People who work on a laptop for hours at a desk complain of a hot underside and a low screen. They need a laptop cooling pad: a stand with a fan, run from the laptop's own USB port, that lies under the machine. The user picks one of two slopes, sets the laptop down and plugs in. Afterwards the lead packs away on the pad, which is carried in one hand.

It takes laptops of 10 to 15.6 inches, with cases from 260 × 180 to 380 × 260 mm that stand on feet at least 2 mm high. It is used indoors, dry, at 5 to 35 °C. The range calls for black with a silver edge along the front and sides, and a light that shows the fan has power. We expect to sell 100,000 a year.

| Need | Target or limit |
|---|---|
| Load | 5 kg laptop, plus a 50 N hand on the middle of the keyboard |
| Sag under the 5 kg | under 2 mm |
| Slopes | low 3 to 8°, high 10 to 15° |
| Changing slope | by hand, 2 to 15 N |
| Loaded pad pushed back over a rubber mat | high slope holds |
| Front edge of the laptop | at most 35 mm above the desk |
| Packed size, on the desk | at most 400 × 340 × 60 mm |
| Mass | at most 700 g |
| Supply | USB type A port, 5 V, at most 500 mA |
| Free lead | at least 600 mm |
| Noise at 0.5 m | at most 30 dB(A) |
| Laptop's underside | at least 5 °C cooler than on a bare desk |
| Fingers | a 12 mm round probe cannot enter the fan |
| Small objects | nothing thicker than 3 mm falls into the fan from above |
| Pressing over the fan | 30 N from above or 25 N from below does not stop it |

---

### What the slope and the hand ask for

The high slope is the hard case. The pad then stands on its front feet and a rear support about 300 mm behind them. The laptop's weight falls about 130 mm behind the front feet and the hand about 170 mm, so the rear support takes 50 × 130/300 + 50 × 170/300 = 50 N. I size it for 60 N.

The laptop must not slide toward the user. The deck's front edge rises at 28°. At a slope of 12° the laptop would still have to climb 16°, even without friction.

### One large fan under the middle

Noise and cooling pull against each other, so I want a large, slow fan: 130 mm across, with a 38 mm hub. Two 80 mm fans with 30 mm hubs would sweep only 71% of its area, and the same flow would have to move 1.4 times as fast. Two fans of 130 mm would draw 2 × 5 V/24 Ω = 0.42 A, which leaves 80 mA for electronics and lights.

A bought, framed fan is usually 25 mm deep. With the same gaps above and below it, the tray's floor would drop by 5 mm and the laptop's front edge would rise from 31 to 36 mm, over the limit. I therefore build the motor into the hub and let the tray serve as the frame. The fan stands 20 mm high on the tray's floor.

### Holding fingers and thumbs off the blades

Above the fan lies a steel mesh, 195 mm square and 0.6 mm thick, with 2.2 mm holes. It is 46% open across the holes. A moulded ABS grille with the same holes and 2 mm bars would be 25% open.

The mesh lies 0.2 mm below the deck's face and carries no laptop. Its underside is 6.2 mm above the hub. Eight props on the tray hold it up in a ring outside the impeller. Three keels, each 7 mm deep, stiffen the tray under the motor against a push from below. Unloaded, they clear the desk by 3.4 mm. The laptop's sag takes up to 2.1 mm of that and the hand could take the rest, so the stiffer deck must keep them clear.

Air enters through 6 mm slots. The widest way in is the lead's window, 11 × 20 mm.

### A leg that the weight holds open

Two separate flip-out feet could be left half set, one open and one shut. I join two arms by one axle, so they move together through 120°.

Open, the leg leans 42° past vertical, its tip behind the axle. The load presses it onto its stop with a lever of 52 mm, while friction on a pad pushed backwards tries to fold it with a lever of 65 mm. It holds up to a friction coefficient of 52/65 = 0.8. A more upright leg, at 25°, would give way at 33/78 = 0.42, which a rubber mat can exceed.

The price is a high moment on the stop: 60 N × 52 mm = 3.1 N·m. The arms' heels meet two walls under the deck about 9 mm above the axle, so each wall takes about 170 N. Forks on the deck hold the outer journals, and notches in the tray hold the inner ones.

Two tongues in the tray's floor click behind cams on the axle. Each is 3 mm thick and 26 mm long to its bump, and bends 1.7 mm as the lobe passes. The strain is 1.5 × 3 × 1.7/26² = 1.1%, below the 1.5% or so that ABS takes repeatedly. The tongues stay bent by 0.4 mm at both ends, so the leg does not rattle.

### A motor inside the hub

The motor is brushless, with a four-pole magnet ring turning round four wound teeth. A Hall chip switches two phases of 24 Ω in turn, so the winding draws at most 5/24 = 0.21 A. Eight insulated steel plates of 0.5 mm form the core. The tooth ends are relieved on one side, so the rotor parks where it can restart.

The 3 mm shaft runs in an oil-filled bronze sleeve and stands on a polyester washer. A second washer sits loosely in the shaft's groove. It lets the rotor lift 1.2 mm and no further, well inside the gap to the mesh. The driver board is drawn bare, without its Hall chip and lights; the lights are to shine through the clear polycarbonate blades.

### Black deck, silver edge

Painting the edge of the black deck would need masking on every piece. A separate U-shaped trim, 2 mm thick, is painted whole and screwed on from below. The deck is ABS, 2.4 mm thick, with ribs 1.4 mm thick. A hand opening on each side serves for carrying.

### Making 100,000 a year

This volume pays for injection moulds. Deck, trim, tray and leg are ABS; each needs draft, even walls and no undercuts. Windows in the tray's floor let the mould form the lead's hooks and cleats without slides. The motor base and oil retainer are glass-filled PBT and the insulators nylon. The impeller is moulded over its shaft in a tool that opens along the axis, so its blades must not overlap in that direction.

The mesh is perforated, notched and cut out; its tabs are then bent and it is painted. Plates are stamped in one stroke, so bore and rim are concentric. The bearing is pressed and sintered, the shaft turned, hardened and ground, and the feet are pressed in rubber. The magnet's shell is drawn from steel sheet and zinc plated, the thrust washer is cut from polyester strip, and the driver board is etched and its parts placed by machine.

Bought parts are the USB lead with its plug, magnet, winding wire, terminal pins, locking washer, cable tie and 13 tapping screws.

### Building it from the fan outwards

1. Press the pins into the lower insulator, stack the plates between the two insulators, wind the coils, and solder on the board and lead.
2. Put both washers, the bearing and the oil retainer into the motor base, then glue on the stator.
3. Glue the shell and then the magnet into the impeller, and push the rotor in until the washer catches.
4. Screw the fan into the tray, press the lead under its hooks, tie it, and lay in the leg.
5. Fold the mesh's tabs under the deck, screw on the tray and then the trim, and press in the feet.

### Check against the brief

**Met**
- Slopes: 4.7° and 12°.
- Front edge of the laptop: about 31 mm at the high slope, on laptop feet 2 mm high, and about 33 mm on feet of 5 mm.
- Packed size: 360 × 305 × 51 mm.
- Mass: 570 g.
- Supply: 0.21 A for the winding; 0.26 A in all at the rated 1.3 W.
- Free lead: about 0.7 m, wound on two cleats.
- Fingers: the widest way in is 11 mm.
- Small objects: the holes are 2.2 mm.

**Missed**
- Sag: I estimate 2.1 mm on the feet, and up to 3.4 mm on the leg, mostly the leg's own give. Before release the deck's ribs and the leg must be made stiffer, until the sag stays under 2 mm on both slopes and the keels stay clear of the desk under laptop and hand. The model below doesn't have this change yet: it still has the ribs and leg that sag this much.
- Power light: the driver board has none in the model yet, and must be given one.

**To be tested**
- Strength under laptop and hand: I estimate 31 MPa at the deck's forks against a yield of 42 MPa, a thin margin that leaves out creep under a laptop left standing for hours. The forks, now 2 mm thick, must be thickened before release.
- Rubber mat: the leg holds up to a friction coefficient of 0.8.
- Changing slope: about 4 to 8 N at the leg's tip, depending on friction.
- Pressing over the fan: I estimate 40 N from above and 120 N from below before anything touches.
- Noise and cooling.
- Fit of small and mid-sized laptops, whose feet may land in the front slots or the hand openings. Where they do, the openings must be narrowed or moved.

Two fits need care in production. The bearing's 0.03 mm interference is smaller than ordinary moulding scatter, so the tube's core pin must be tuned; a loose bearing is still shut in by the retainer. The terminal pins stretch their nylon sockets by 4%, so their soldered joints to the board must also hold them.

design.py (build123d, millimetres) builds the pieces and their assembly, and ends with product, the parts list, where each made piece names the folder of its shop programs. Its other words: bodies: what moves as one, the first standing still; joins: how the copies of a body hold; joints: a tree, each at 0 in the pose drawn; holds_by: the pair that keeps a setting, or hand, or load; lifted: off the floor for this move; flexible: thin and springy; stops: copies that meet at the end of a range; followers: pushed along until they touch; cables: drawn only; order: each copy with the way it comes from, and how far; show: about six seconds of the product at work; in_place: wound, tied or threaded where it sits; limbs: a latch, tab or flap that bends as part of its piece; yearly: how many are made in a year; spec: the ratings, loads, sizes and flows of such a product.

FILE: design.py
"""Laptop cooling pad: a moulded deck with a steel mesh, a USB fan in a slotted tray, and a folding leg.

The pad is drawn about the fan's axis: x to the right, y to the rear, z = 0 on the deck's face."""
from functools import cache
from math import atan2, cos, degrees, radians, sin, sqrt, tan

from build123d import *


# Outline and side view
WIDTH, FRONT, CORNER = 360, -166, 12
TOP, BOTTOM = 15, -55  # heights between which the walls are drafted
DRAFT = 0.6
LIP_Y, LIP_R, LIP_ANGLE = -141, 4, 28
SEAM_Y, SEAM_DEPTH = -136, 0.4
BEND_Y, BEND_R, SKIRT_ANGLE = 117.5, 14, 72
HUMP_X = (98, 121, 142)
SKIRT_Z, HUMP_Z = -16, -46  # depth of the skirt and of its humps

# Deck
WALL, RIB, RIM_DEPTH = 2.4, 1.4, 9
# Openings are rows of (x, y, corner radius)
HANDLE = [(112, -82, 10), (165, -51, 12), (165, 51, 12), (112, 82, 10)]
SLOT_Y = (-128, -106.5)
MID_SLOT = [(-37, SLOT_Y[0], 5), (37, SLOT_Y[0], 5), (37, SLOT_Y[1], 5), (-37, SLOT_Y[1], 5)]
SIDE_SLOT = [(50, SLOT_Y[0], 5), (125, SLOT_Y[0], 4), (112, SLOT_Y[1], 12), (50, SLOT_Y[1], 5)]
BEVEL, BEVEL_DEPTH = 2.5, 2
WINDOW, WINDOW_R, RECESS = 186, 30, 0.8
RIB_X, RIB_Y = 102.5, (-132.5, -102)
BOSS_D, BOSS_Z, PILOT_D, SCREW_HOLE = 6, -15, 2.4, 3.2
TRAY_SCREWS = [(x, y) for x in (-87, 87) for y in (-86, 86)]
SIDE_SCREWS = [(x, y) for x in (-169, 169) for y in (-95, 85)]
FRONT_SCREWS = [(x, -153) for x in (-60, 60)]
FEET = [(x, y, z) for x in (-150, 150) for y, z in ((-151, -24), (114, HUMP_Z))]
SOCKET_D, SOCKET_BORE, FOOT_D, FOOT_H, STEM_H = 11.4, 8.6, 12, 4, 6

# Trim
TRIM_WALL, TRIM_R, TRIM_GAP, TRIM_PROUD, TRIM_ANGLE = 2, 0.8, 0.15, 1, 70.5
TRIM_TIP, TRIM_TAPER = 1, 2.5  # the two ends are a mirrored pair: how much thinner each is at its point, and the angle
TRIM_Z, TRIM_END, LUG_W, LUG_T = -17, -48, 9, 2
BAND_WALL, BAND_Z, BAND_END = 2.8, -RIM_DEPTH - 0.5, BEND_Y - 26  # a band that leads the melt to the ends

# Mesh
MESH, MESH_R, MESH_T, MESH_GAP = 195, 20, 0.6, 0.4
HOLE_D, HOLE_PITCH, ROW_PITCH = 2.2, 3.1, 2.65
# Holes to a row and rows of three fields that overlap; a plain margin instead of half holes
FIELDS = [(55, 72), (59, 68), (61, 64)]
TAB_W, TAB_SLOT = 5, (8, 3.6)
TABS = [(side, at) for side in (90, 270) for at in (-70, 0, 70)]  # the edge's direction, and the place along it
TABS += [(side, 0) for side in (0, 180)]
TAB_R, TAB_FOLD, TAB_NOTCH = 0.5, 2.5, (7, 1.6)

# Tray
TRAY_X, TRAY_Y, TRAY_Z, TRAY_WALL = 96.5, (-95, 113), -29, 2
FLOOR = TRAY_Z + TRAY_WALL
VENT_W, VENT_PITCH, VENT_ROWS, VENT_TOP = 6, 9.25, 16, 63
VENT_X, SIDE_VENT_X, BAR, RING_R = 80, (82.5, 93.5), 3, 54
SEAT_R, SPOKE_W = 29, 16
CORD_WINDOW, CORD_WINDOW_Y = (11, 20), 88
TIE_SLOT, TIE_AT = (5, 3), (-14, 81)
BARS = [VENT_TOP - (k + 0.5) * VENT_PITCH for k in range(VENT_ROWS - 1)]  # between the rows of slots
KEELS, KEEL_T, KEEL_H, KEEL_TAPER = BARS[4:9:2], 1.6, 7, 20  # ribs under the bars that carry the motor seat
POSTS = [(22, 72), (76, BARS[4]), (75, BARS[9]), (26, BARS[14])]  # props round the impeller, each side
GUIDE_H, HOOK_L, HOOK_T = 1.2, 4, 1.4
HOOKS = [(1, 36), (-1, 48), (1, 60)]  # the side and place of each hook over the lead
CLEAT_X, CLEAT_Y, CLEAT_W, CLEAT_GAP = (65, 80.5), 78, 14, 1.5
CLEAT_DROP, CORD_D, CORD_TURNS = 9.5, 2.8, 3
SPINE_L, SPINE_T, SPINE_H = 16, 2.2, 4  # rib round the back of a cleat
# Half a turn of the lead round a cleat, as places and headings
CORD_LOOP = [(20, 14, 1, 0), (63, 7.6, 1, -0.2), (68, 0, 0, -1), (63, -7.6, -1, -0.2), (20, -14, -1, 0)]
PLUG_X, PLUG_BODY = 22, (22, 16, 8)
CRADLE_Y, CRADLE_H, CRADLE_STOP, CRADLE_PLAY = 3.8, 4, 1.6, 0.2  # ribs under the plug, with a stop at each end
JAW_X, JAW_WINDOW = (29, 37), 2.2
# Section of a jaw, from the plug's side; its barb is drawn 0.2 into the plug's corner
JAW = [(0.3, 0), (0.2, 10.7), (-0.7, 11.6), (-0.7, 12), (0.3, 13.8), (1.2, 13.8), (1.6, 0.6), (2.1, 0)]
USB_SHELL = (12, 12, 4.5)  # USB type A plug: length, width, height

# Leg and its detent
AXLE_Y, AXLE_Z, AXLE_D, AXLE_RIB, AXLE_PLAY = 102, -16.5, 10, 3, 0.3
ARM_X, ARM_L, ARM_R, LEG_WALL = (97, 110), 85, 7, 2.2
LEG_OPEN, STOP_Y, STOP_T, FORK_X = 120, 55, 2, (110.5, 112.5)
CAM_X, CAM_W, CAM_R, LOBE_R, FLANK = 86, 4, 6, 8.3, 50
BUMP_R, BUMP_SEAT, PRELOAD = 1, 8, 0.4  # the bump sits so far from the axle, with its tongue bent by the preload
TONGUE_X, TONGUE_ROOT, TONGUE_W, TONGUE_T, TONGUE_SLOT = (60, 88.5), 20, 13, 3, 1.5

# Fan; its heights count from the tray's floor
FAN_D, HUB_D, BLADES, POLES, STATOR_TURN = 130, 38, 11, 4, 22
LEADING, TRAILING, BLADE_CORNER = (31, 49), (7, 30), 3  # the angle of each edge at the hub and at the tip
BLADE_Z, BLADE_RISE, BLADE_T = 8.2, 9, 2
HUB_Z, HUB_TOP, HUB_BOSS = (7.4, 20), 1.6, (6.4, 15.3)
BASE_D, BASE_T, BASE_BOSS_H = 44, 1.5, 5.5
SPIGOT_D, SPIGOT_H, PEG_D, PEG_R, PEG_PLAY = 3.5, 1.5, 2, 16, 0.2
FAN_SCREW_R, FAN_SCREW_ANGLE, FAN_PILOT_D, FAN_SCREW_HOLE = 25.5, 30, 1.9, 2.5
TUBE_D, TUBE_FOOT_D, TUBE_H = 9.4, 10.2, 14.6
TUBE_BORE, TUBE_MOUTH, POCKET_D, SHOULDER_Z = 7, 7.2, 5.6, 4.8
THRUST_T, LOCK_T, LOCK_BORE = 0.5, 0.2, 2.7
BEARING_L, BEARING_BORE, BEARING_SEAT, BEARING_CHAMFER, BEARING_LAND = 8, 3, 6, 0.2, 0.15
SHAFT_PLAY, SHAFT_L, TIP_R, GROOVE_D, GROOVE_Z = 0.015, 17, 1.3, 2.2, (1.6, 3.6)
KNURL_D, KNURL_L = 3.1, 3.5
BOARD_D, BOARD_HOLE, BOARD_Z, BOARD_T, WIRE_HOLE = 44, 10.3, 4.4, 1, 0.8
LEAD_PADS = [(-1.8, 19.5), (1.8, 19.5)]
STATOR_D, STACK_Z, PLATES, PLATE_T = 28.6, 9, 8, 0.5
YOKE_D, TOOTH_W, SHOE_T, SHOE_GAP, SHOE_RELIEF = 12.6, 3.2, 1.7, 2.5, 0.4
LINER_T, CHEEK_T, COIL_R, COIL_T, WIRE_D = 0.7, 0.8, (6.8, 11.2), 1.8, 0.12
PIN_D, PIN_L, PIN_R, PIN_HOLE = 1, 5, 12.6, 1.2  # terminal pins
PIN_BOSS_D, PIN_GRIP, PIN_PRESS = 2.6, 2, 0.04
PIN_TEETH = (90, 180, 270)  # common, phase A, phase B
SHELL_D, SHELL_T, SHELL_H, SHELL_R, SHELL_HOLE = 34, 0.6, 11, 2.4, 27
MAGNET_T, MAGNET_H = 1.5, SHELL_H - SHELL_R  # the magnet seats on the shell's corner radius
PRESS, GLUE, SEAT_L = 0.03, 0.12, 2.8  # interference, play of a glued seat, length without draft

STACK_H = PLATES * PLATE_T
BEARING_Z = SHOULDER_Z + LOCK_T
SHAFT_D, SHAFT_Z = BEARING_BORE - SHAFT_PLAY, BASE_T + THRUST_T
SHELL_Z = HUB_Z[1] - HUB_TOP - SHELL_H
MAGNET_BORE = SHELL_D - 2 * SHELL_T - GLUE - 2 * MAGNET_T
BUMP_Z = AXLE_Z - BUMP_SEAT + PRELOAD
COIL_W, COIL_H = TOOTH_W + 2 * (LINER_T + 0.05), STACK_H + 2 * CHEEK_T  # inside the coil
GUARD_H = CHEEK_T + COIL_T + 0.2
PIN_Z = STACK_Z - GUARD_H + PIN_GRIP - PIN_L
PINS = [tuple(Vector(PIN_R, 0).rotate(Axis.Z, STATOR_TURN + tooth))[:2] for tooth in PIN_TEETH]
PEG = tuple(Vector(PEG_R, 0).rotate(Axis.Z, FAN_SCREW_ANGLE))[:2]
FAN_SCREWS = [tuple(Vector(FAN_SCREW_R, 0).rotate(Axis.Z, FAN_SCREW_ANGLE + 120 * k))[:2] for k in range(3)]
TAB_PLACES = [Rot(0, 0, side) * Pos(MESH / 2, at) for side, at in TABS]
TIE_X = (TIE_AT[0] + TIE_SLOT[0] / 2, -CORD_WINDOW[0] / 2)
FLIP = Rot(180, 0, 0)
UP = (Align.CENTER, Align.CENTER, Align.MIN)
DOWN = (Align.CENTER, Align.CENTER, Align.MAX)


def polar(r, angle):
    return r * cos(radians(angle)), r * sin(radians(angle))


def rounded(corners):
    """A face from rows of (u, v, corner radius)."""
    with BuildSketch() as outline:
        Polygon(*[corner[:2] for corner in corners], align=None)
        for u, v, r in corners:
            if r:
                fillet(outline.vertices().sort_by_distance((u, v, 0))[0], r)
    return outline.face()


def mirrored(corners):
    return [(-u, v, r) for u, v, r in corners[::-1]]


def patch(x0, x1, y0, y1, r=0):
    return rounded([(x0, y0, r), (x1, y0, r), (x1, y1, r), (x0, y1, r)])


def disc(x, y, d):
    return Face(Wire.make_circle(d / 2, Plane((x, y, 0))))


def grown(face, by):
    return Face(face.outer_wire().offset_2d(by))


def drafted(face, z0, z1, angle=DRAFT):
    """The face drawn from z0 to z1, narrowing on its way."""
    prism = Solid.extrude(face.moved(Pos(0, 0, z0)), (0, 0, z1 - z0))
    walls = [wall for wall in prism.faces() if abs(wall.normal_at().Z) < 0.5]
    return prism.draft(walls, Plane((0, 0, z0), z_dir=(0, 0, z1 - z0)), angle)


def across(face, x0=-WIDTH, x1=WIDTH):
    """A side view (y, z) drawn along x."""
    return Solid.extrude(Plane.YZ.offset(x0) * face, (x1 - x0, 0, 0))


@cache
def under(drop, skirt=SKIRT_ANGLE):
    """All that lies under the deck's wave of lip, flat and skirt, lowered by drop."""
    lip, bend = LIP_Y - drop * tan(radians(LIP_ANGLE / 2)), BEND_Y - drop * tan(radians(skirt / 2))
    run, fall = 80, 100
    return across(rounded([(lip - run, -drop - fall, 0), (bend + fall / tan(radians(skirt)), -drop - fall, 0),
                           (bend, -drop, BEND_R - drop), (lip, -drop, LIP_R + drop),
                           (lip - run, run * tan(radians(LIP_ANGLE)) - drop, 0)]))


def plan(inset):
    return patch(inset - WIDTH / 2, WIDTH / 2 - inset, FRONT + inset, WIDTH / 2, CORNER - inset)


def post(x, y, z, d):
    """A drafted post that is d across at its tip z, and rises to TOP."""
    return Solid.make_cone(d / 2, d / 2 + (TOP - z) * tan(radians(DRAFT)), TOP - z, Plane((x, y, z)))


def axle_notch(z):
    """The seat of the leg's journals, which opens out toward the height z."""
    r, reach = (AXLE_D + AXLE_PLAY) / 2, FORK_X[1] + 1
    half = [(r, AXLE_Z, 0), (r + 0.3, z, 0)]
    mouth = rounded([(AXLE_Y + y, height, 0) for y, height, _ in half + mirrored(half)])
    return [across(face, -reach, reach) for face in (disc(AXLE_Y, AXLE_Z, 2 * r), mouth)]


def make_deck():
    edge = TRIM_WALL + TRIM_GAP
    body = drafted(plan(edge), TOP, BOTTOM)
    openings = [rounded(corners) for corners in (HANDLE, mirrored(HANDLE), SIDE_SLOT, mirrored(SIDE_SLOT), MID_SLOT)]
    with BuildPart() as deck:
        # rim
        add(body - drafted(plan(edge + 2), BOTTOM, TOP) - under(RIM_DEPTH))
        # screw bosses and foot sockets
        for x, y in TRAY_SCREWS + SIDE_SCREWS + FRONT_SCREWS:
            add(post(x, y, BOSS_Z, BOSS_D) - drafted(disc(x, y, PILOT_D), BOSS_Z, TOP))
        for x, y, z in FEET:
            add(post(x, y, z, SOCKET_D))
            if y > 0:  # a web ties the tall socket to the skirt
                add(drafted(patch(x - 1, x + 1, y, y + 22), 0, z + 1))
            add(drafted(disc(x, y, SOCKET_BORE), z, TOP), mode=Mode.SUBTRACT)
        # ribs and the collars of the openings
        for y in RIB_Y:
            add(drafted(patch(edge + 1 - WIDTH / 2, WIDTH / 2 - edge - 1, y - RIB / 2, y + RIB / 2), 0, -RIM_DEPTH))
        for side in (-1, 1):
            x = side * RIB_X
            add(drafted(patch(x - RIB / 2, x + RIB / 2, RIB_Y[1], STOP_Y + 1), 0, -RIM_DEPTH))
            # the leg folds against this rib's edge, and its heel stops at the wall across the rib's end
            heel = AXLE_Y - ARM_R + 0.05
            add(drafted(patch(x - STOP_T / 2, x + STOP_T / 2, STOP_Y, heel - 1), 0, AXLE_Z + ARM_R))
            add(drafted(patch(side * ARM_X[0], side * (FORK_X[0] + 1), heel - STOP_T, heel), 0, AXLE_Z + ARM_R))
            # a fork, tied to the skirt, carries the outer journal
            add(drafted(patch(side * FORK_X[0], side * FORK_X[1], heel - 3, BEND_Y + 15), 0, AXLE_Z - 4))
            x = side * (TRAY_X - TRAY_WALL / 2)  # keepers close the tray's notches over the axle
            add(drafted(patch(x - 1.2, x + 1.2, AXLE_Y - AXLE_D / 2, AXLE_Y + AXLE_D / 2), 0, AXLE_Z + 3))
        add(axle_notch(TRAY_Z), mode=Mode.SUBTRACT)
        for opening in openings:
            add(drafted(grown(opening, -0.4), 0, -RIM_DEPTH))
        add(under(WALL / 2), mode=Mode.INTERSECT)
        # skin, with the skirt cut away between two humps
        add((body & under(0)) - under(WALL))
        half = [(HUMP_X[0], SKIRT_Z, 20), (HUMP_X[1], HUMP_Z, 35), (HUMP_X[2], HUMP_Z, 0), (HUMP_X[2], BOTTOM, 0)]
        cutout = rounded(mirrored(half) + half)
        add(Solid.extrude(Plane.XZ.offset(-BEND_Y) * cutout, (0, 40, 0)), mode=Mode.SUBTRACT)
        with Locations((0, 0, HUMP_Z)):
            Box(WIDTH, WIDTH, 20, align=DOWN, mode=Mode.SUBTRACT)
        for opening in openings:
            add(drafted(opening, 0, -BEVEL_DEPTH - 0.2, degrees(atan2(BEVEL, BEVEL_DEPTH))), mode=Mode.SUBTRACT)
            add(drafted(grown(opening, 0.1 - BEVEL), -RIM_DEPTH, 0), mode=Mode.SUBTRACT)
        # seam line of the front band
        add(across(rounded([(SEAM_Y - 2 * SEAM_DEPTH, SEAM_DEPTH, 0), (SEAM_Y, -SEAM_DEPTH, 0.2),
                            (SEAM_Y + 2 * SEAM_DEPTH, SEAM_DEPTH, 0)])), mode=Mode.SUBTRACT)
        # seat of the mesh
        with BuildSketch():
            RectangleRounded(MESH + 2 * MESH_GAP, MESH + 2 * MESH_GAP, MESH_R + MESH_GAP)
        extrude(amount=-RECESS, mode=Mode.SUBTRACT)
        with BuildSketch():
            RectangleRounded(WINDOW, WINDOW, WINDOW_R)
            with Locations(*TAB_PLACES), Locations((MESH_GAP, 0)):
                Rectangle(TAB_SLOT[1], TAB_SLOT[0], align=(Align.MAX, Align.CENTER))
        extrude(amount=-WALL, mode=Mode.SUBTRACT)
    return deck.part


def make_trim():
    with BuildPart() as trim:
        add(drafted(plan(0), TOP, BOTTOM))
        add(drafted(plan(TRIM_WALL), TOP, BOTTOM), mode=Mode.SUBTRACT)
        add(under(-TRIM_PROUD, TRIM_ANGLE), mode=Mode.INTERSECT)
        crest = trim.faces().filter_by(lambda face: face.normal_at().Z > 0.2)
        fillet(crest.edges().filter_by(lambda edge: edge.length > 2 * TRIM_WALL), TRIM_R)
        add(across(rounded([(FRONT - 5, TOP, 0), (FRONT - 5, TRIM_Z, 0), (BEND_Y - 14, TRIM_Z, 20),
                            (BEND_Y + 2, TRIM_END, 4), (BEND_Y + 17, TRIM_END, 2), (BEND_Y + 17, TOP, 0)])),
            mode=Mode.INTERSECT)
        # the ends thin to a point, and a thicker band runs under the deck's rim
        tip = WIDTH / 2 - (TOP - TRIM_END) * tan(radians(DRAFT)) - TRIM_TIP
        add(drafted(patch(-tip, tip, -WIDTH, WIDTH), TRIM_END, TOP, -TRIM_TAPER), mode=Mode.INTERSECT)
        band = drafted(plan(TRIM_WALL / 2), TOP, BOTTOM) - drafted(plan(BAND_WALL), TOP, BOTTOM)
        add(band & across(patch(FRONT, BAND_END, TRIM_Z, BAND_Z)))
        # screw lugs
        with BuildSketch(Plane.XY.offset(TRIM_Z)):
            for x, y in SIDE_SCREWS:
                with Locations((x * (1 + 8 / abs(x)), y)):
                    SlotCenterToCenter(16, LUG_W)
            for x, y in FRONT_SCREWS:
                with Locations((x, y - 8)):
                    SlotCenterToCenter(16, LUG_W, rotation=90)
            add(plan(TRIM_WALL / 2), mode=Mode.INTERSECT)
            with Locations(*SIDE_SCREWS, *FRONT_SCREWS):
                Circle(SCREW_HOLE / 2, mode=Mode.SUBTRACT)
        extrude(amount=LUG_T)
    return trim.part


def mesh_holes():
    """Staggered rows: every other one is shifted by half a pitch. The fields step in at the corners."""
    return sorted({((i - (count - 1) / 2 + (j % 2 - 0.5) / 2) * HOLE_PITCH, (j - (rows - 1) / 2) * ROW_PITCH)
                   for count, rows in FIELDS for j in range(rows) for i in range(count)})


def make_mesh(folded=True):
    """Underside on z = 0. The tabs are bent straight down, and folded under the deck after fitting."""
    r = TAB_R + MESH_T / 2
    x, z = -MESH_T / 2, RECESS - WALL - MESH_T / 2
    end = [(x, z), (x + r + TAB_FOLD, z)] if folded else [(x, z + r - radians(90) * r - TAB_FOLD)]
    with BuildSketch(Plane.XZ) as tab:
        with BuildLine():
            FilletPolyline((-TAB_NOTCH[1], MESH_T / 2), (x, MESH_T / 2), *end, radius=r)
        trace(line_width=MESH_T)
    with BuildSketch() as sheet:
        RectangleRounded(MESH, MESH, MESH_R)
        with Locations(*TAB_PLACES):
            Rectangle(2 * TAB_NOTCH[1], TAB_NOTCH[0], mode=Mode.SUBTRACT)
    holes = [Wire.make_circle(HOLE_D / 2, Plane((*at, 0))) for at in mesh_holes()]
    with BuildPart() as mesh:
        extrude(Face(sheet.face().outer_wire(), holes), amount=MESH_T, clean=False)
        with Locations(*TAB_PLACES), Locations((0, -TAB_W / 2)):
            add(Solid.extrude(tab.sketch.face(), (0, TAB_W, 0)), clean=False)
    return mesh.part


def tray_plan(inset):
    x, front, rear = TRAY_X - inset, TRAY_Y[0] + inset, TRAY_Y[1] - inset
    return rounded([(-x, front, 8 - inset), (x, front, 8 - inset), (x, rear, 5 - inset), (-x, rear, 5 - inset)])


def cleat_windows():
    window = patch(*CLEAT_X, CLEAT_Y - CLEAT_W / 2, CLEAT_Y + CLEAT_W / 2, 3)
    right = drafted(window, FLOOR, TRAY_Z - CLEAT_DROP, 1)
    return [right, right.mirror(Plane.YZ)]


def hook_windows():
    return [drafted(patch(-side * 0.5, side * (CORD_D / 2 + 0.5), y - HOOK_L / 2 - 0.3, y + HOOK_L / 2 + 0.3),
                    TRAY_Z, FLOOR + CORD_D + 0.1) for side, y in HOOKS]


def grille():
    """The intake slots: rows cut into columns by straight bars, a ring, the motor seat and its spoke."""
    rows = [VENT_TOP - k * VENT_PITCH for k in range(VENT_ROWS)]
    bar_x, slots = (VENT_X + BAR / 2) / 2, []
    for y in rows:
        seat = sqrt(max(SEAT_R ** 2 - max(abs(y) - VENT_W / 4, 0) ** 2, 0))
        start = max(seat, SPOKE_W / 2 if y > 0 else BAR / 2)
        bar = max(bar_x, sqrt(max(RING_R ** 2 - y ** 2, 0)))
        slots += [(start, bar - BAR / 2, y), (bar + BAR / 2, VENT_X, y)]
    slots += [(*SIDE_VENT_X, y) for y in BARS]
    with BuildSketch() as vents:
        for x0, x1, y in slots:
            with Locations(((x0 + x1) / 2, y), (-(x0 + x1) / 2, y)):
                RectangleRounded(x1 - x0, VENT_W, 2.5)
    return vents.sketch

def make_tray():
    with BuildPart() as tray:
        add(drafted(tray_plan(0), -WALL, TRAY_Z))
        fillet(tray.edges().group_by(Axis.Z)[0], 2.5)
        add(drafted(tray_plan(TRAY_WALL), -WALL, FLOOR), mode=Mode.SUBTRACT)
        fillet(tray.edges().filter_by_position(Axis.Z, FLOOR - 0.1, FLOOR + 0.1), 0.5)
        add(under(WALL), mode=Mode.INTERSECT)
        # screw towers
        with Locations(*[(x, y, TRAY_Z) for x, y in TRAY_SCREWS]):
            Cone(5.2, 5, BOSS_Z - TRAY_Z, align=UP)
            Cone(3.5, 3.3, BOSS_Z - TRAY_Z - LUG_T, align=UP, mode=Mode.SUBTRACT)
            Cylinder(SCREW_HOLE / 2, BOSS_Z - TRAY_Z, align=UP, mode=Mode.SUBTRACT)
        # stiffened notches for the leg's axle; thick detent tongues, each with a bump
        pad = drafted(patch(TRAY_X - 2 * TRAY_WALL, TRAY_X - 1, AXLE_Y - AXLE_D, TRAY_Y[1] - 2), FLOOR, AXLE_Z + 2, 1)
        add([pad, pad.mirror(Plane.YZ)])
        add(axle_notch(0), mode=Mode.SUBTRACT)
        for side in (-1, 1):
            with Locations((side * (sum(TONGUE_X) - TONGUE_ROOT) / 2, AXLE_Y, TRAY_Z)):
                Box(TONGUE_X[1] - TONGUE_X[0] + TONGUE_ROOT, TONGUE_W, TONGUE_T, align=UP)
            half = [(BUMP_R, BUMP_Z, 0), (2 * BUMP_R, FLOOR, 0)]
            for face in (disc(0, BUMP_Z, 2 * BUMP_R), rounded(half + mirrored(half))):
                add(Pos(side * CAM_X, AXLE_Y) * across(face, -CAM_W / 2, CAM_W / 2))
        # keels keep the impeller off the mesh, and props the mesh off the impeller
        end, depth = VENT_X + 2, TRAY_Z - KEEL_H
        keel = across(rounded([(-KEEL_T / 2, TRAY_Z, 0), (KEEL_T / 2, TRAY_Z, 0), (KEEL_T / 2 - 0.1, depth, 0),
                               (0.1 - KEEL_T / 2, depth, 0)]))
        half = [(end - KEEL_TAPER, depth, 30), (end, TRAY_Z - 1, 0), (end, TRAY_Z, 0)]
        with Locations(*[(0, y) for y in KEELS]):
            add(keel & extrude(Plane.XZ * rounded(mirrored(half) + half), KEEL_T, both=True, mode=Mode.PRIVATE))
        for x, y in POSTS:
            prop = drafted(patch(x - 4, x + 4, y - 0.9, y + 0.9, 0.6), FLOOR, -RECESS)
            add([prop, prop.mirror(Plane.YZ)])
        # channel for the lead, which is pressed in under hooks from alternate sides
        for side in (-1, 1):
            x = side * (CORD_D / 2 + 1)
            add(drafted(patch(x - RIB / 2, x + RIB / 2, SEAT_R + 3, VENT_TOP), FLOOR, FLOOR + GUIDE_H))
        for side, y in HOOKS:
            add(drafted(patch(-side * 0.1, side * (CORD_D / 2 + 0.5 + HOOK_T), y - HOOK_L / 2, y + HOOK_L / 2),
                        FLOOR, FLOOR + CORD_D + HOOK_T))
        add(hook_windows(), mode=Mode.SUBTRACT)
        # cradle and jaws for the plug, and cleats to wind the lead on
        x0, x1 = PLUG_X - CRADLE_PLAY, PLUG_X + PLUG_BODY[0] + CRADLE_PLAY
        for side in (-1, 1):
            y = CLEAT_Y + side * CRADLE_Y
            add(drafted(patch(x0 - WALL, x1 + WALL, y - RIB / 2, y + RIB / 2), TRAY_Z, TRAY_Z - CRADLE_H - CRADLE_STOP))
        with Locations(((x0 + x1) / 2, CLEAT_Y, TRAY_Z - CRADLE_H)):
            Box(x1 - x0, *PLUG_BODY[1:], align=DOWN, mode=Mode.SUBTRACT)
        for side in (-1, 1):
            jaw = [(CLEAT_Y + side * (PLUG_BODY[1] / 2 + y), TRAY_Z - z, 0) for y, z in JAW]
            add(across(rounded(jaw), *JAW_X))
        cleat = patch(CLEAT_X[0] - 2.2, CLEAT_X[1] - CLEAT_GAP, CLEAT_Y - CLEAT_W / 2 + CLEAT_GAP,
                      CLEAT_Y + CLEAT_W / 2 - CLEAT_GAP, 2)
        spine = Pos(CLEAT_X[0], CLEAT_Y) * patch(-SPINE_L / 2, SPINE_L / 2, -SPINE_T / 2, SPINE_T / 2, 0.8)
        roof = TRAY_Z - CLEAT_DROP - TRAY_WALL
        for solid in (drafted(cleat, TRAY_Z, roof, 1), drafted(spine, TRAY_Z, roof - SPINE_H)):
            add([solid, solid.mirror(Plane.YZ)])
        add(cleat_windows(), mode=Mode.SUBTRACT)
        # openings in the floor
        with BuildSketch(Plane.XY.offset(TRAY_Z)):
            with Locations((0, AXLE_Y)):
                Rectangle(2 * (TONGUE_X[1] + TONGUE_SLOT), TONGUE_W + 2 * TONGUE_SLOT)
                Rectangle(2 * TONGUE_X[1], TONGUE_W, mode=Mode.SUBTRACT)
                Rectangle(2 * TONGUE_X[0], 2 * TONGUE_W, mode=Mode.SUBTRACT)
            with Locations((0, CORD_WINDOW_Y)):
                RectangleRounded(*CORD_WINDOW, 2)
            with Locations((sum(JAW_X) / 2, CLEAT_Y)), GridLocations(0, PLUG_BODY[1] + 2 * JAW[0][0] - JAW_WINDOW, 1, 2):
                Rectangle(JAW_X[1] - JAW_X[0], JAW_WINDOW)  # windows over the jaws' barbs
            with Locations(TIE_AT):
                RectangleRounded(*TIE_SLOT, 0.5)
            with Locations(*FAN_SCREWS):
                Circle(FAN_SCREW_HOLE / 2)
            Circle((SPIGOT_D + PEG_PLAY) / 2)
            add(grille())
        extrude(amount=TRAY_WALL, mode=Mode.SUBTRACT)
    return tray.part


def leg_slab(face, x0, x1):
    """A side view drawn from x0 to x1, with draft both ways from the plane of the axle."""
    outline = patch(x0, x1, -ARM_L - 5, 3 * ARM_R)
    return across(face, x0, x1) & (drafted(outline, 0, 10, 1) + drafted(outline, 0, -10, 1))


def make_leg():
    """About its axle, folded: the arms point to the front."""
    lean = radians(LEG_OPEN - 90)  # the heel's face stands square to the deck when the leg is open
    knee, heel = ARM_R * tan(lean / 2), ARM_R / sin(lean)
    arm = rounded([(-ARM_L, -ARM_R, ARM_R - 0.1), (knee, -ARM_R, ARM_R), (heel, 0, 1),
                   (knee, ARM_R, ARM_R), (-ARM_L, ARM_R, ARM_R - 0.1)])
    with BuildSketch() as cam:  # a lobe with a flank at each end, on which the tongue's bump presses
        Circle(LOBE_R)
        Polygon((0, 0), *[polar(3 * LOBE_R, 270 - LEG_OPEN * k / 2) for k in range(3)], align=None, mode=Mode.INTERSECT)
        with PolarLocations(BUMP_SEAT - BUMP_R / cos(radians(FLANK)), 2, 270, -LEG_OPEN, endpoint=True):
            Polygon((0, 0), polar(CAM_R, FLANK - 90), polar(CAM_R, 90 - FLANK), align=None, mode=Mode.SUBTRACT)
        Circle(CAM_R)
    with BuildPart() as leg:
        # the axle is a cross of four drafted ribs, deeper between the cams
        for r, length in ((CAM_R, CAM_X), (AXLE_D / 2, ARM_X[0] + 1)):
            with BuildSketch(Plane.YZ), PolarLocations(0, 4):
                Trapezoid(AXLE_RIB, r - 0.3, 88, align=(Align.CENTER, Align.MIN))
            extrude(amount=length)
        add(leg_slab(disc(0, 0, AXLE_D), TRAY_X - TRAY_WALL, FORK_X[1]))  # a journal each side of the arm
        add(leg_slab(cam.face(), CAM_X - CAM_W / 2, CAM_X + CAM_W / 2))
        add(leg_slab(arm, *ARM_X))
        hollow = patch(ARM_X[0] + LEG_WALL, ARM_X[1] - LEG_WALL, 2.4 - ARM_L, heel - 5, 1)
        add(drafted(hollow, -ARM_R, ARM_R, 1) & across(arm.moved(Pos(0, -LEG_WALL))), mode=Mode.SUBTRACT)
        mirror(about=Plane.YZ)
    return leg.part


def turned(corners):
    """A solid of revolution about z from rows of (r, z, corner radius)."""
    with BuildPart() as part:
        with BuildSketch(Plane.XZ):
            add(rounded(corners))
        revolve(axis=Axis.Z)
    return part.part


def make_foot():
    stem = SOCKET_BORE / 2 + 0.15
    return turned([(0, -FOOT_H, 0), (FOOT_D / 2, -FOOT_H, 3.5), (FOOT_D / 2, 0, 0), (stem, 0, 0),
                   (stem, STEM_H, 1), (2, STEM_H, 0), (2, 0, 1), (0, 0, 0)])


def make_motor_base():
    with BuildPart() as base:
        with BuildSketch():
            Circle(BASE_D / 2)
            with PolarLocations(FAN_SCREW_R - 3, 3, FAN_SCREW_ANGLE):
                SlotCenterToCenter(6, 6.4)
        extrude(amount=BASE_T)
        with BuildSketch():  # ribs carry the board
            with PolarLocations(FAN_SCREW_R / 2, 3, FAN_SCREW_ANGLE):
                Rectangle(FAN_SCREW_R, 1.3)
        extrude(amount=BOARD_Z, taper=1.5)
        with Locations(PEG):  # keys the board, and with it the stator
            Cone(PEG_D / 2 + 0.05, PEG_D / 2 - 0.02, BOARD_Z + BOARD_T + 0.4, align=UP)
        Cone(SPIGOT_D / 2 - 0.15, SPIGOT_D / 2, SPIGOT_H, align=DOWN)  # centres the fan on the tray
        Cone(TUBE_FOOT_D / 2, TUBE_FOOT_D / 2 - 0.15, STACK_Z, align=UP)  # the stack seats on its shoulder
        Cylinder(TUBE_D / 2, STACK_Z + SEAT_L, align=UP)
        add(drafted(disc(0, 0, TUBE_D), STACK_Z + SEAT_L, TUBE_H, 1))
        with Locations(*FAN_SCREWS):
            Cone(2.7, 2.6, BASE_BOSS_H, align=UP)
            Cylinder(FAN_PILOT_D / 2, BASE_BOSS_H, align=UP, mode=Mode.SUBTRACT)
        # bore: pocket of the thrust washer, seat of the bearing, and a taper that takes the oil retainer
        add(turned([(0, BASE_T, 0), (POCKET_D / 2, BASE_T, 0), (POCKET_D / 2 + 0.05, SHOULDER_Z, 0),
                    (TUBE_BORE / 2, SHOULDER_Z, 0), (TUBE_BORE / 2, SHOULDER_Z + BEARING_SEAT, 0),
                    (TUBE_MOUTH / 2, TUBE_H, 0), (0, TUBE_H, 0)]),
            mode=Mode.SUBTRACT)
    return base.part


def ring(outer, bore, height):
    with BuildPart() as part:
        with BuildSketch():
            Circle(outer / 2)
            if bore:
                Circle(bore / 2, mode=Mode.SUBTRACT)
        extrude(amount=height)
    return part.part


def make_thrust_washer():
    return ring(POCKET_D - 0.2, 0, THRUST_T)


def make_lock_washer():
    with BuildPart() as washer:
        add(ring(TUBE_BORE - 0.1, LOCK_BORE, LOCK_T))
        with PolarLocations(0, 2, angular_range=180):  # slits let the shaft's tip through
            Box(POCKET_D, 0.4, LOCK_T, align=UP, mode=Mode.SUBTRACT)
    return washer.part


def make_bearing():
    r, c = (TUBE_BORE + PRESS) / 2, BEARING_CHAMFER
    end = [(BEARING_BORE / 2, 0, 0), (r - BEARING_LAND - c, 0, 0), (r - BEARING_LAND, c, 0), (r, c, 0)]
    return turned(end + [(x, BEARING_L - z, 0) for x, z, _ in end[::-1]])


def make_oil_retainer():
    r, h = (TUBE_MOUTH - GLUE) / 2, TUBE_H - BEARING_Z - BEARING_L
    return turned([(r - 1, 0, 0), (r - 0.03, 0, 0.2), (r, h, 0), (1.75, h, 0), (1.75, h - 1, 0), (r - 1, h - 1, 0)])


def make_shaft():
    """From its domed tip; the far end is knurled."""
    with BuildPart() as shaft:
        add(turned([(0, 0, 0), (SHAFT_D / 2, 0, TIP_R), (SHAFT_D / 2, SHAFT_L, 0), (0, SHAFT_L, 0)]))
        with Locations((0, 0, SHAFT_L)):
            Cylinder(KNURL_D / 2, KNURL_L, align=DOWN)
        with Locations((0, 0, GROOVE_Z[0])):
            add(ring(2 * SHAFT_D, GROOVE_D, GROOVE_Z[1] - GROOVE_Z[0]), mode=Mode.SUBTRACT)
    return shaft.part


def make_lamination():
    r = STATOR_D / 2
    with BuildSketch() as plate:
        Circle(r)
        Circle(r - SHOE_T, mode=Mode.SUBTRACT)
        # winding slots; the air gap narrows anticlockwise along each shoe, so the rotor parks past dead centre
        with PolarLocations(r, POLES, 45):
            Rectangle(3 * SHOE_T, SHOE_GAP, mode=Mode.SUBTRACT)
            Polygon((1, 0), (1, 5), (-0.8, 5), (-SHOE_RELIEF - 0.1, 0), align=None, mode=Mode.SUBTRACT)
        Circle(YOKE_D / 2)
        with PolarLocations(r / 2, POLES):
            Rectangle(r - SHOE_T, TOOTH_W)
        fillet(plate.vertices(), 0.3)
        Circle((TUBE_D + GLUE) / 2, mode=Mode.SUBTRACT)
    with BuildPart() as lamination:
        extrude(plate.sketch, amount=PLATE_T)
    return lamination.part


def make_insulator():
    """Its cheek lies on the stack at z = 0; liners reach down the sides of the teeth."""
    with BuildPart() as insulator:
        with BuildSketch():
            Circle(YOKE_D / 2)
            with PolarLocations(0, POLES):
                Rectangle(COIL_R[1] + 1, COIL_W, align=(Align.MIN, Align.CENTER))
        extrude(amount=CHEEK_T)
        Cylinder(YOKE_D / 2, STACK_Z - BOARD_Z - BOARD_T, align=UP)
        with PolarLocations(COIL_R[1] + 0.6, POLES):  # guards keep the coils off the magnet
            Box(0.8, COIL_W + 2 * COIL_T, GUARD_H, align=UP)
        with PolarLocations(PIN_R, POLES):  # blind sockets keep the terminal pins off the stack
            Cylinder(PIN_BOSS_D / 2, GUARD_H, align=UP)
            with Locations((0, 0, GUARD_H)):
                Cylinder((PIN_D - PIN_PRESS) / 2, PIN_GRIP, align=DOWN, mode=Mode.SUBTRACT)
        with PolarLocations(sum(COIL_R) / 2, POLES), GridLocations(0, COIL_W - LINER_T, 1, 2):
            Box(COIL_R[1] - COIL_R[0], LINER_T, STACK_H / 2 - 0.1, align=DOWN)
        Hole(BOARD_HOLE / 2)
    return insulator.part


def make_terminal_pin():
    return ring(PIN_D, 0, PIN_L)


def make_winding():
    """About the middle of the stack: four coils wound with two wires at once, whose ends are wrapped round the pins.
    Neighbours are wound in opposite senses. The phase that the Hall chip picks makes the tooth nearest to it
    repel the pole that it senses, which turns the rotor anticlockwise as seen from the mesh."""
    with BuildSketch(Plane.YZ.offset(COIL_R[0])) as coil:
        RectangleRounded(COIL_W + 2 * COIL_T, COIL_H + 2 * COIL_T, COIL_T + 0.3)
        Rectangle(COIL_W, COIL_H, mode=Mode.SUBTRACT)
    with BuildPart() as winding:
        with PolarLocations(0, POLES):
            add(Solid.extrude(coil.sketch.face(), (COIL_R[1] - COIL_R[0], 0, 0)))
        with BuildSketch(Plane.XZ), Locations((COIL_R[0] + 1, COIL_H / 2 + COIL_T / 2)):
            Circle(WIRE_D / 2)
        with Locations(Rot(0, 0, PIN_TEETH[-1])):
            add(revolve(axis=Axis.Z, revolution_arc=270, mode=Mode.PRIVATE))
        start = Vector(COIL_R[0] + 1, 0, 0.2 - COIL_H / 2 - COIL_T)
        end = Vector(PIN_R - PIN_D / 2 - 0.15, 0, -STACK_H / 2 - GUARD_H - 0.4)
        with Locations(*[Rot(0, 0, tooth) for tooth in PIN_TEETH]):
            add(Solid.make_cylinder(WIRE_D / 2, (end - start).length, Plane(start, z_dir=end - start)))
            add(Pos(PIN_R, 0, end.Z - 0.2) * ring(PIN_D + 0.6, PIN_D, 0.4))
    return winding.part


def make_driver_board():
    with BuildPart() as board:
        add(ring(BOARD_D, BOARD_HOLE, BOARD_T))
        for places, d in ((LEAD_PADS, WIRE_HOLE), (PINS, PIN_HOLE), ([PEG], PEG_D + PEG_PLAY)):
            with Locations(*places):
                Hole(d / 2)
    return board.part


def blade_face(margin=0, lift=0):
    """A sickle blade's cambered underside; it rises from the leading edge, which sweeps anticlockwise to a point."""
    rows, root = [], HUB_D / 2 - 1
    for i in range(9):
        row = []
        for j in range(9):
            tip = FAN_D / 2 - BLADE_CORNER * (j / 8) ** 6 + margin
            r = root + (tip - root) * i / 8
            sweep = ((r - root) / (FAN_D / 2 - root)) ** 2
            front, back = (first + (last - first) * sweep for first, last in (LEADING, TRAILING))
            u = j / 8 + (j / 4 - 1) * degrees(margin / r) / (front - back)
            height = BLADE_Z + lift + BLADE_RISE * (0.75 * u + 0.25 * u * u)
            row.append(Vector(*polar(r, front + (back - front) * u), height))
        rows.append(row)
    return Face.make_surface_from_array_of_points(rows)


def under_blade():
    """The room under a blade, which the mould's core fills."""
    return Solid.extrude(blade_face(margin=0.3, lift=BLADE_T / 2), (0, 0, -HUB_Z[1]))


def make_impeller():
    r, bore, ceiling = HUB_D / 2, (SHELL_D + GLUE) / 2, HUB_Z[1] - HUB_TOP
    with BuildPart() as impeller:
        add(turned([(0, HUB_BOSS[1], 0), (HUB_BOSS[0] / 2, HUB_BOSS[1], 0), (HUB_BOSS[0] / 2 + 0.1, ceiling, 0.5),
                    (bore - 0.03, ceiling, SHELL_R - 0.1), (bore + 0.15, HUB_Z[0], 0),
                    (r, HUB_Z[0], 0), (r - 0.18, HUB_Z[1], 0.5), (0, HUB_Z[1], 0)]))
        with Locations((0, 0, SHAFT_Z)):  # the hub is moulded over the shaft's knurled end
            add(make_shaft(), mode=Mode.SUBTRACT)
        with PolarLocations(0, BLADES):
            # under each blade the hub's wall is drafted the other way, for the core
            add(under_blade() - Solid.make_cone(r - 0.45, r - 0.23, HUB_Z[1]), mode=Mode.SUBTRACT)
            add(Solid.extrude(blade_face(), (0, 0, BLADE_T)))
    return impeller.part


def make_magnet_shell():
    r = SHELL_D / 2
    return turned([(r - SHELL_T, 0, 0), (r, 0, 0), (r, SHELL_H, SHELL_R), (SHELL_HOLE / 2, SHELL_H, 0),
                   (SHELL_HOLE / 2, SHELL_H - SHELL_T, 0), (r - SHELL_T, SHELL_H - SHELL_T, SHELL_R - SHELL_T)])


def make_magnet():
    return ring(MAGNET_BORE + 2 * MAGNET_T, MAGNET_BORE, MAGNET_H)


def make_plug():
    """Along x from the face of its overmould: the shell points to -x."""
    length, width, height = USB_SHELL
    with BuildPart() as plug:
        Box(*PLUG_BODY, align=(Align.MIN, Align.CENTER, Align.CENTER))
        fillet(plug.edges().filter_by(Axis.X), 1.5)
        with Locations((PLUG_BODY[0] + 3, 0, 0)):
            Cone(3, 2.2, 6, rotation=(0, 90, 0))
        with Locations((-length / 2, 0, 0)):
            Box(*USB_SHELL)
        with Locations((-length, 0, 1)):
            Box(17, width - 0.6, height / 2 - 0.35, mode=Mode.SUBTRACT)
    return plug.part


def make_cable_tie():
    """Closed round the lead and the strip of floor beside the cord window."""
    (x0, x1), z0, z1 = TIE_X, TRAY_Z, FLOOR + CORD_D
    with BuildPart() as tie:
        with BuildSketch(Plane.XZ):
            add(patch(x0 - 1, x1 + 1, z0 - 1, z1 + 1, 1.2))
            add(rounded([(x0, z0, 0), (x1, z0, 0), (x1, z1, 1.4), (x0, z1, 1.4)]), mode=Mode.SUBTRACT)
        extrude(amount=1.25, both=True)
        with Locations(((x0 + x1) / 2, 0, z1 + 0.5)):
            Box(4, 4.4, 3.4, align=UP)
    return tie.part


def make_screw(d, length, head_d, head_h):
    with BuildPart() as screw:
        add(turned([(0, -length, 0), (d / 10, -length, 0), (d / 2, 0.8 * d - length, 0), (d / 2, 0, 0),
                    (head_d / 2, 0, 0), (head_d / 2, head_h, head_h / 2), (0, head_h, 0)]))
        with Locations((0, 0, head_h)), PolarLocations(0, 2, angular_range=180):
            Box(d, d / 4, head_h * 0.6, align=DOWN, mode=Mode.SUBTRACT)
    return screw.part


STAND = Rot(90 - DRAFT, 0, 0)
POSE = STAND * Pos(0, -FRONT, -TOP)
FAN = POSE * Pos(0, 0, FLOOR)
STATOR = FAN * Rot(0, 0, STATOR_TURN)
PLUG_Z = TRAY_Z - CRADLE_H - PLUG_BODY[2] / 2

if __name__ == "__main__":
    foot, lamination, insulator, pin = make_foot(), make_lamination(), make_insulator(), make_terminal_pin()
    screw, fan_screw = make_screw(2.9, 9.5, 5.5, 2.4), make_screw(2.2, 6.5, 4.2, 1.8)
    assembly = Compound(children=[
        POSE * make_deck(),  # Deck-1
        POSE * make_trim(),  # Trim-1
        POSE * Pos(0, 0, -RECESS) * make_mesh(),  # Mesh-1
        POSE * make_tray(),  # Tray-1
        POSE * Pos(0, AXLE_Y, AXLE_Z) * make_leg(),  # Leg-1
        *[POSE * Pos(*place) * foot for place in FEET],  # Foot
        FAN * make_motor_base(),  # Motor base-1
        FAN * Pos(0, 0, BASE_T) * make_thrust_washer(),  # Thrust washer-1
        FAN * Pos(0, 0, SHOULDER_Z) * make_lock_washer(),  # Lock washer-1
        FAN * Pos(0, 0, BEARING_Z) * make_bearing(),  # Bearing-1
        FAN * Pos(0, 0, BEARING_Z + BEARING_L) * make_oil_retainer(),  # Oil retainer-1
        FAN * Pos(0, 0, BOARD_Z) * make_driver_board(),  # Driver board-1
        STATOR * Pos(0, 0, STACK_Z) * FLIP * insulator,  # Insulator-1
        *[STATOR * Pos(0, 0, STACK_Z + k * PLATE_T) * lamination for k in range(PLATES)],  # Lamination
        STATOR * Pos(0, 0, STACK_Z + STACK_H) * insulator,  # Insulator-2
        *[FAN * Pos(x, y, PIN_Z) * pin for x, y in PINS],  # Terminal pin
        STATOR * Pos(0, 0, STACK_Z + STACK_H / 2) * make_winding(),  # Winding-1
        FAN * make_impeller(),  # Impeller-1
        FAN * Pos(0, 0, SHAFT_Z) * make_shaft(),  # Shaft-1
        FAN * Pos(0, 0, SHELL_Z) * make_magnet_shell(),  # Magnet shell-1
        FAN * Pos(0, 0, SHELL_Z) * make_magnet(),  # Magnet-1
        POSE * Pos(PLUG_X, CLEAT_Y, PLUG_Z) * make_plug(),  # USB plug-1
        POSE * Pos(0, TIE_AT[1], 0) * make_cable_tie(),  # Cable tie-1
        *[POSE * Pos(x, y, TRAY_Z) * FLIP * fan_screw for x, y in FAN_SCREWS],  # Fan screw
        *[POSE * Pos(x, y, BOSS_Z - LUG_T) * FLIP * screw for x, y in TRAY_SCREWS + SIDE_SCREWS + FRONT_SCREWS],  # Screw
    ])


def at(x, y, z):
    return list((POSE * Pos(x, y, z)).position)


def way(x, y, z):
    return list((STAND * Pos(x, y, z)).position)


def copies(name, first, last):
    return [f"{name}-{k}" for k in range(first, last + 1)]


def made(name, material, finish, **more):
    return {name: {"folder": name.lower().replace(" ", "_"), "material": material, "finish": finish, **more}}


def lead():
    """The USB lead: along the spoke, under the tie, out by the window, round the cleats and into the plug."""
    z, tie_x = FLOOR + CORD_D / 2, sum(TIE_X) / 2
    points = [((0, SEAT_R, z), (0, 1, 0)), ((0, VENT_TOP + 2, z), (0, 1, 0)), ((tie_x, TIE_AT[1] - 2, z), (0, 1, 0)),
              ((tie_x, TIE_AT[1] + 2, z), (0, 1, 0)), ((-1, CORD_WINDOW_Y + 3, z - 1.2), (1, 0, -1))]
    for turn in range(CORD_TURNS):
        z = TRAY_Z - (turn + 0.55) * (CORD_D + 0.2)
        for side in (1, -1)[:2 if turn < CORD_TURNS - 1 else 1]:
            points += [((side * x, CLEAT_Y + side * y, z), (side * dx, side * dy, 0)) for x, y, dx, dy in CORD_LOOP]
    points[-1] = ((PLUG_X + PLUG_BODY[0] + 6, CLEAT_Y, PLUG_Z), (-1, 0, 0))
    return {"d": CORD_D, "finish": "black rubber", "through": [["frame", at(*p), way(*d)] for p, d in points]}


def core(pad, finish):
    """One core of the lead, from the end of its jacket up into a pad of the board."""
    return {"d": 0.7, "finish": finish, "through": [
        ["frame", at(pad[0] / 3, SEAT_R, FLOOR + CORD_D / 2), way(0, -1, 0)],
        ["frame", at(pad[0], BASE_D / 2 + 1, FLOOR + BASE_T + 0.8), way(0, -1, 0)],
        ["frame", at(*pad, FLOOR + BOARD_Z), way(0, 0, 1)]]}


ABOVE, BELOW = way(0, 0, 1), way(0, 0, -1)
LAMINATIONS, TERMINALS = copies("Lamination", 1, PLATES), copies("Terminal pin", 1, len(PINS))

product = {
    "name": "Laptop cooling pad",
    "yearly": 100000,
    "pieces": {
        **made("Deck", "ABS", "#1c1b21 plastic"),
        **made("Trim", "ABS", "#d2d2d4 paint"),
        **made("Mesh", "steel DC01", "black paint", set=True),
        **made("Tray", "ABS", "#151517 plastic"),
        **made("Leg", "ABS", "#151517 plastic"),
        **made("Foot", "rubber", "black rubber"),
        **made("Motor base", "PBT-GF30", "black plastic"),
        **made("Thrust washer", "PET", "black plastic"),
        **made("Bearing", "sintered bronze", "bronze"),
        **made("Oil retainer", "PBT-GF30", "black plastic"),
        **made("Driver board", "FR4", "black plastic"),
        **made("Insulator", "PA6", "black plastic"),
        **made("Lamination", "electrical steel M400-50A", "steel"),  # insulated on both faces, as sold
        **made("Impeller", "PC", "clear"),
        **made("Shaft", "stainless steel 420", "stainless steel"),
        **made("Magnet shell", "steel DC01", "zinc steel"),
        "Lock washer": {"bought": "slit retaining washer for a 3 mm shaft", "material": "PET",
                        "finish": "white plastic", "flexible": True},
        "Terminal pin": {"bought": "tinned brass solder pin 1 x 5", "material": "brass", "finish": "tin"},
        "Winding": {"bought": "enamelled copper wire 0.12, two phases of 4 x 150 turns, 24 ohm, 5 V", "material": "copper",
                    "finish": "copper"},
        "Magnet": {"bought": "bonded ferrite magnet strip 8.6 x 1.5, curled to a ring, 4 poles", "material": "ferrite",
                   "finish": "dark grey plastic", "grams": 5},
        "USB plug": {"bought": "USB type A plug moulded on a two-core lead, 5 V 0.5 A", "material": "PVC",
                     "finish": "black plastic", "grams": 6},
        "Cable tie": {"bought": "cable tie 2.5 mm", "material": "PA6", "finish": "black plastic", "flexible": True},
        "Fan screw": {"bought": "TAPPING 2.2x6.5"},
        "Screw": {"bought": "TAPPING 2.9x9.5"},
    },
    "bodies": {"frame": ["Deck-1"], "rotor": ["Impeller-1", "Shaft-1", "Magnet shell-1", "Magnet-1"], "leg": ["Leg-1"]},
    "joins": [
        ["Mesh-1", "Deck-1", "crimp"],  # eight tabs folded under the deck
        *[[foot, "Deck-1", "press"] for foot in copies("Foot", 1, len(FEET))],
        ["Bearing-1", "Motor base-1", "press"],  # and shut in by the oil retainer
        *[[piece, "Motor base-1", "glue"] for piece in ["Oil retainer-1", *LAMINATIONS]],
        ["Winding-1", "Insulator-1", "tie"], ["Winding-1", "Insulator-2", "tie"],
        *[[pin, "Insulator-1", "press"] for pin in TERMINALS],
        *[[pin, piece, "solder"] for pin in TERMINALS for piece in ("Winding-1", "Driver board-1")],
        ["Impeller-1", "Shaft-1", "overmould"], ["Magnet shell-1", "Impeller-1", "glue"],
        ["Magnet-1", "Magnet shell-1", "glue"],
        ["Cable tie-1", "Tray-1", "tie"], ["USB plug-1", "Tray-1", "snap"],
    ],
    "joints": [
        {"name": "fan", "type": "hinge", "on": "frame", "moves": "rotor", "at": at(0, 0, FLOOR + BEARING_Z + BEARING_L / 2),
         "axis": ABOVE},
        {"name": "leg", "type": "hinge", "on": "frame", "moves": "leg", "at": at(0, AXLE_Y, AXLE_Z), "axis": [1, 0, 0],
         "range": [0, LEG_OPEN], "lifted": True, "holds_by": ["right tongue", "Leg-1"]},  # both tongues hold
    ],
    "stops": [{"joint": "leg", "at": angle, "between": ["Leg-1", "Deck-1"]} for angle in (0, LEG_OPEN)],
    "limbs": [{"name": name, "of": "Tray-1", "at": at(side * TONGUE_X[0], AXLE_Y, TRAY_Z + TONGUE_T / 2),
               "box": [[min(side * TONGUE_X[0], side * (TONGUE_X[1] + 1)), AXLE_Y - TONGUE_W / 2 - 1, TRAY_Z - 1],
                       [max(side * TONGUE_X[0], side * (TONGUE_X[1] + 1)), AXLE_Y + TONGUE_W / 2 + 1, BUMP_Z + BUMP_R + 1]],
               "axis": way(0, side, 0), "range": [0, 4.5]} for name, side in (("left tongue", -1), ("right tongue", 1))],
    "followers": [{"joint": name, "between": [name, "Leg-1"], "toward": -1} for name in ("left tongue", "right tongue")],
    "cables": [lead(), core(LEAD_PADS[0], "red plastic"), core(LEAD_PADS[1], "black plastic")],
    "order": [
        {"group": "stator", "steps": [
            {"put": ["Insulator-1"]},
            {"put": TERMINALS, "from": BELOW, "travel": 10},
            *[{"put": [plate], "from": ABOVE, "travel": 10} for plate in LAMINATIONS],
            {"put": ["Insulator-2"], "from": ABOVE, "travel": 10},
            {"put": ["Winding-1"], "in_place": "wound"},
            {"put": ["Driver board-1"], "from": BELOW, "travel": 10}]},
        {"group": "rotor", "steps": [
            {"put": ["Shaft-1"]},
            {"put": ["Impeller-1"], "from": ABOVE, "travel": 25},  # moulded round the shaft, not slid on
            *[{"put": [piece], "from": BELOW, "travel": 25} for piece in ("Magnet shell-1", "Magnet-1")]]},
        {"group": "fan", "steps": [
            {"put": ["Motor base-1"]},
            *[{"put": [piece], "from": ABOVE, "travel": 25}
              for piece in ("Thrust washer-1", "Lock washer-1", "Bearing-1", "Oil retainer-1", "@stator", "@rotor")]]},
        {"group": "tray", "steps": [
            {"put": ["Tray-1"]},
            {"put": ["@fan"], "from": ABOVE, "travel": 30},
            {"put": copies("Fan screw", 1, 3), "from": BELOW, "travel": 20},
            # the lead, soldered to the stator's board, is pressed under the hooks; its plug goes out by the cord window
            {"put": ["USB plug-1"], "from": BELOW, "travel": 20},
            {"put": ["Cable tie-1"], "in_place": "tied"},
            {"put": ["Leg-1"], "from": ABOVE, "travel": 30}]},
        {"put": ["Deck-1"]},
        {"put": ["Mesh-1"], "from": ABOVE, "travel": 20},
        {"put": ["@tray"], "from": BELOW, "travel": 60},
        {"put": copies("Screw", 1, 4), "from": BELOW, "travel": 30},
        {"put": ["Trim-1"], "from": BELOW, "travel": 70},
        {"put": copies("Screw", 5, 10), "from": BELOW, "travel": 30},
        {"put": copies("Foot", 1, len(FEET)), "from": BELOW, "travel": 15},
    ],
    "show": [{"move": {"leg": LEG_OPEN}, "seconds": 1.2}, {"light": True, "seconds": 0.3},
             {"move": {"fan": 2160}, "seconds": 3.5, "steady": True}, {"move": {"leg": 0}, "seconds": 1}],
    "spec": {"size": [WIDTH, None, 300], "grams": 570, "volts": 5, "watts": 1.3,
             "flows": [{"of": "air", "in": at(30, VENT_TOP - 4 * VENT_PITCH, FLOOR + 2),
                        "out": at(10 * HOLE_PITCH, 0, -RECESS - 1.5), "bore": 2}],
             "loads": [{"on": "Deck-1", "newtons": 50, "way": BELOW},  # a laptop of 5 kg
                       {"on": "Tray-1", "newtons": 25, "way": ABOVE, "at": at(0, KEELS[1], TRAY_Z - KEEL_H)},  # a knee
                       {"on": "Leg-1", "newtons": 60, "way": ABOVE,
                        "at": at(sum(ARM_X) / 2, AXLE_Y - ARM_L + ARM_R, AXLE_Z - ARM_R)}]},
}
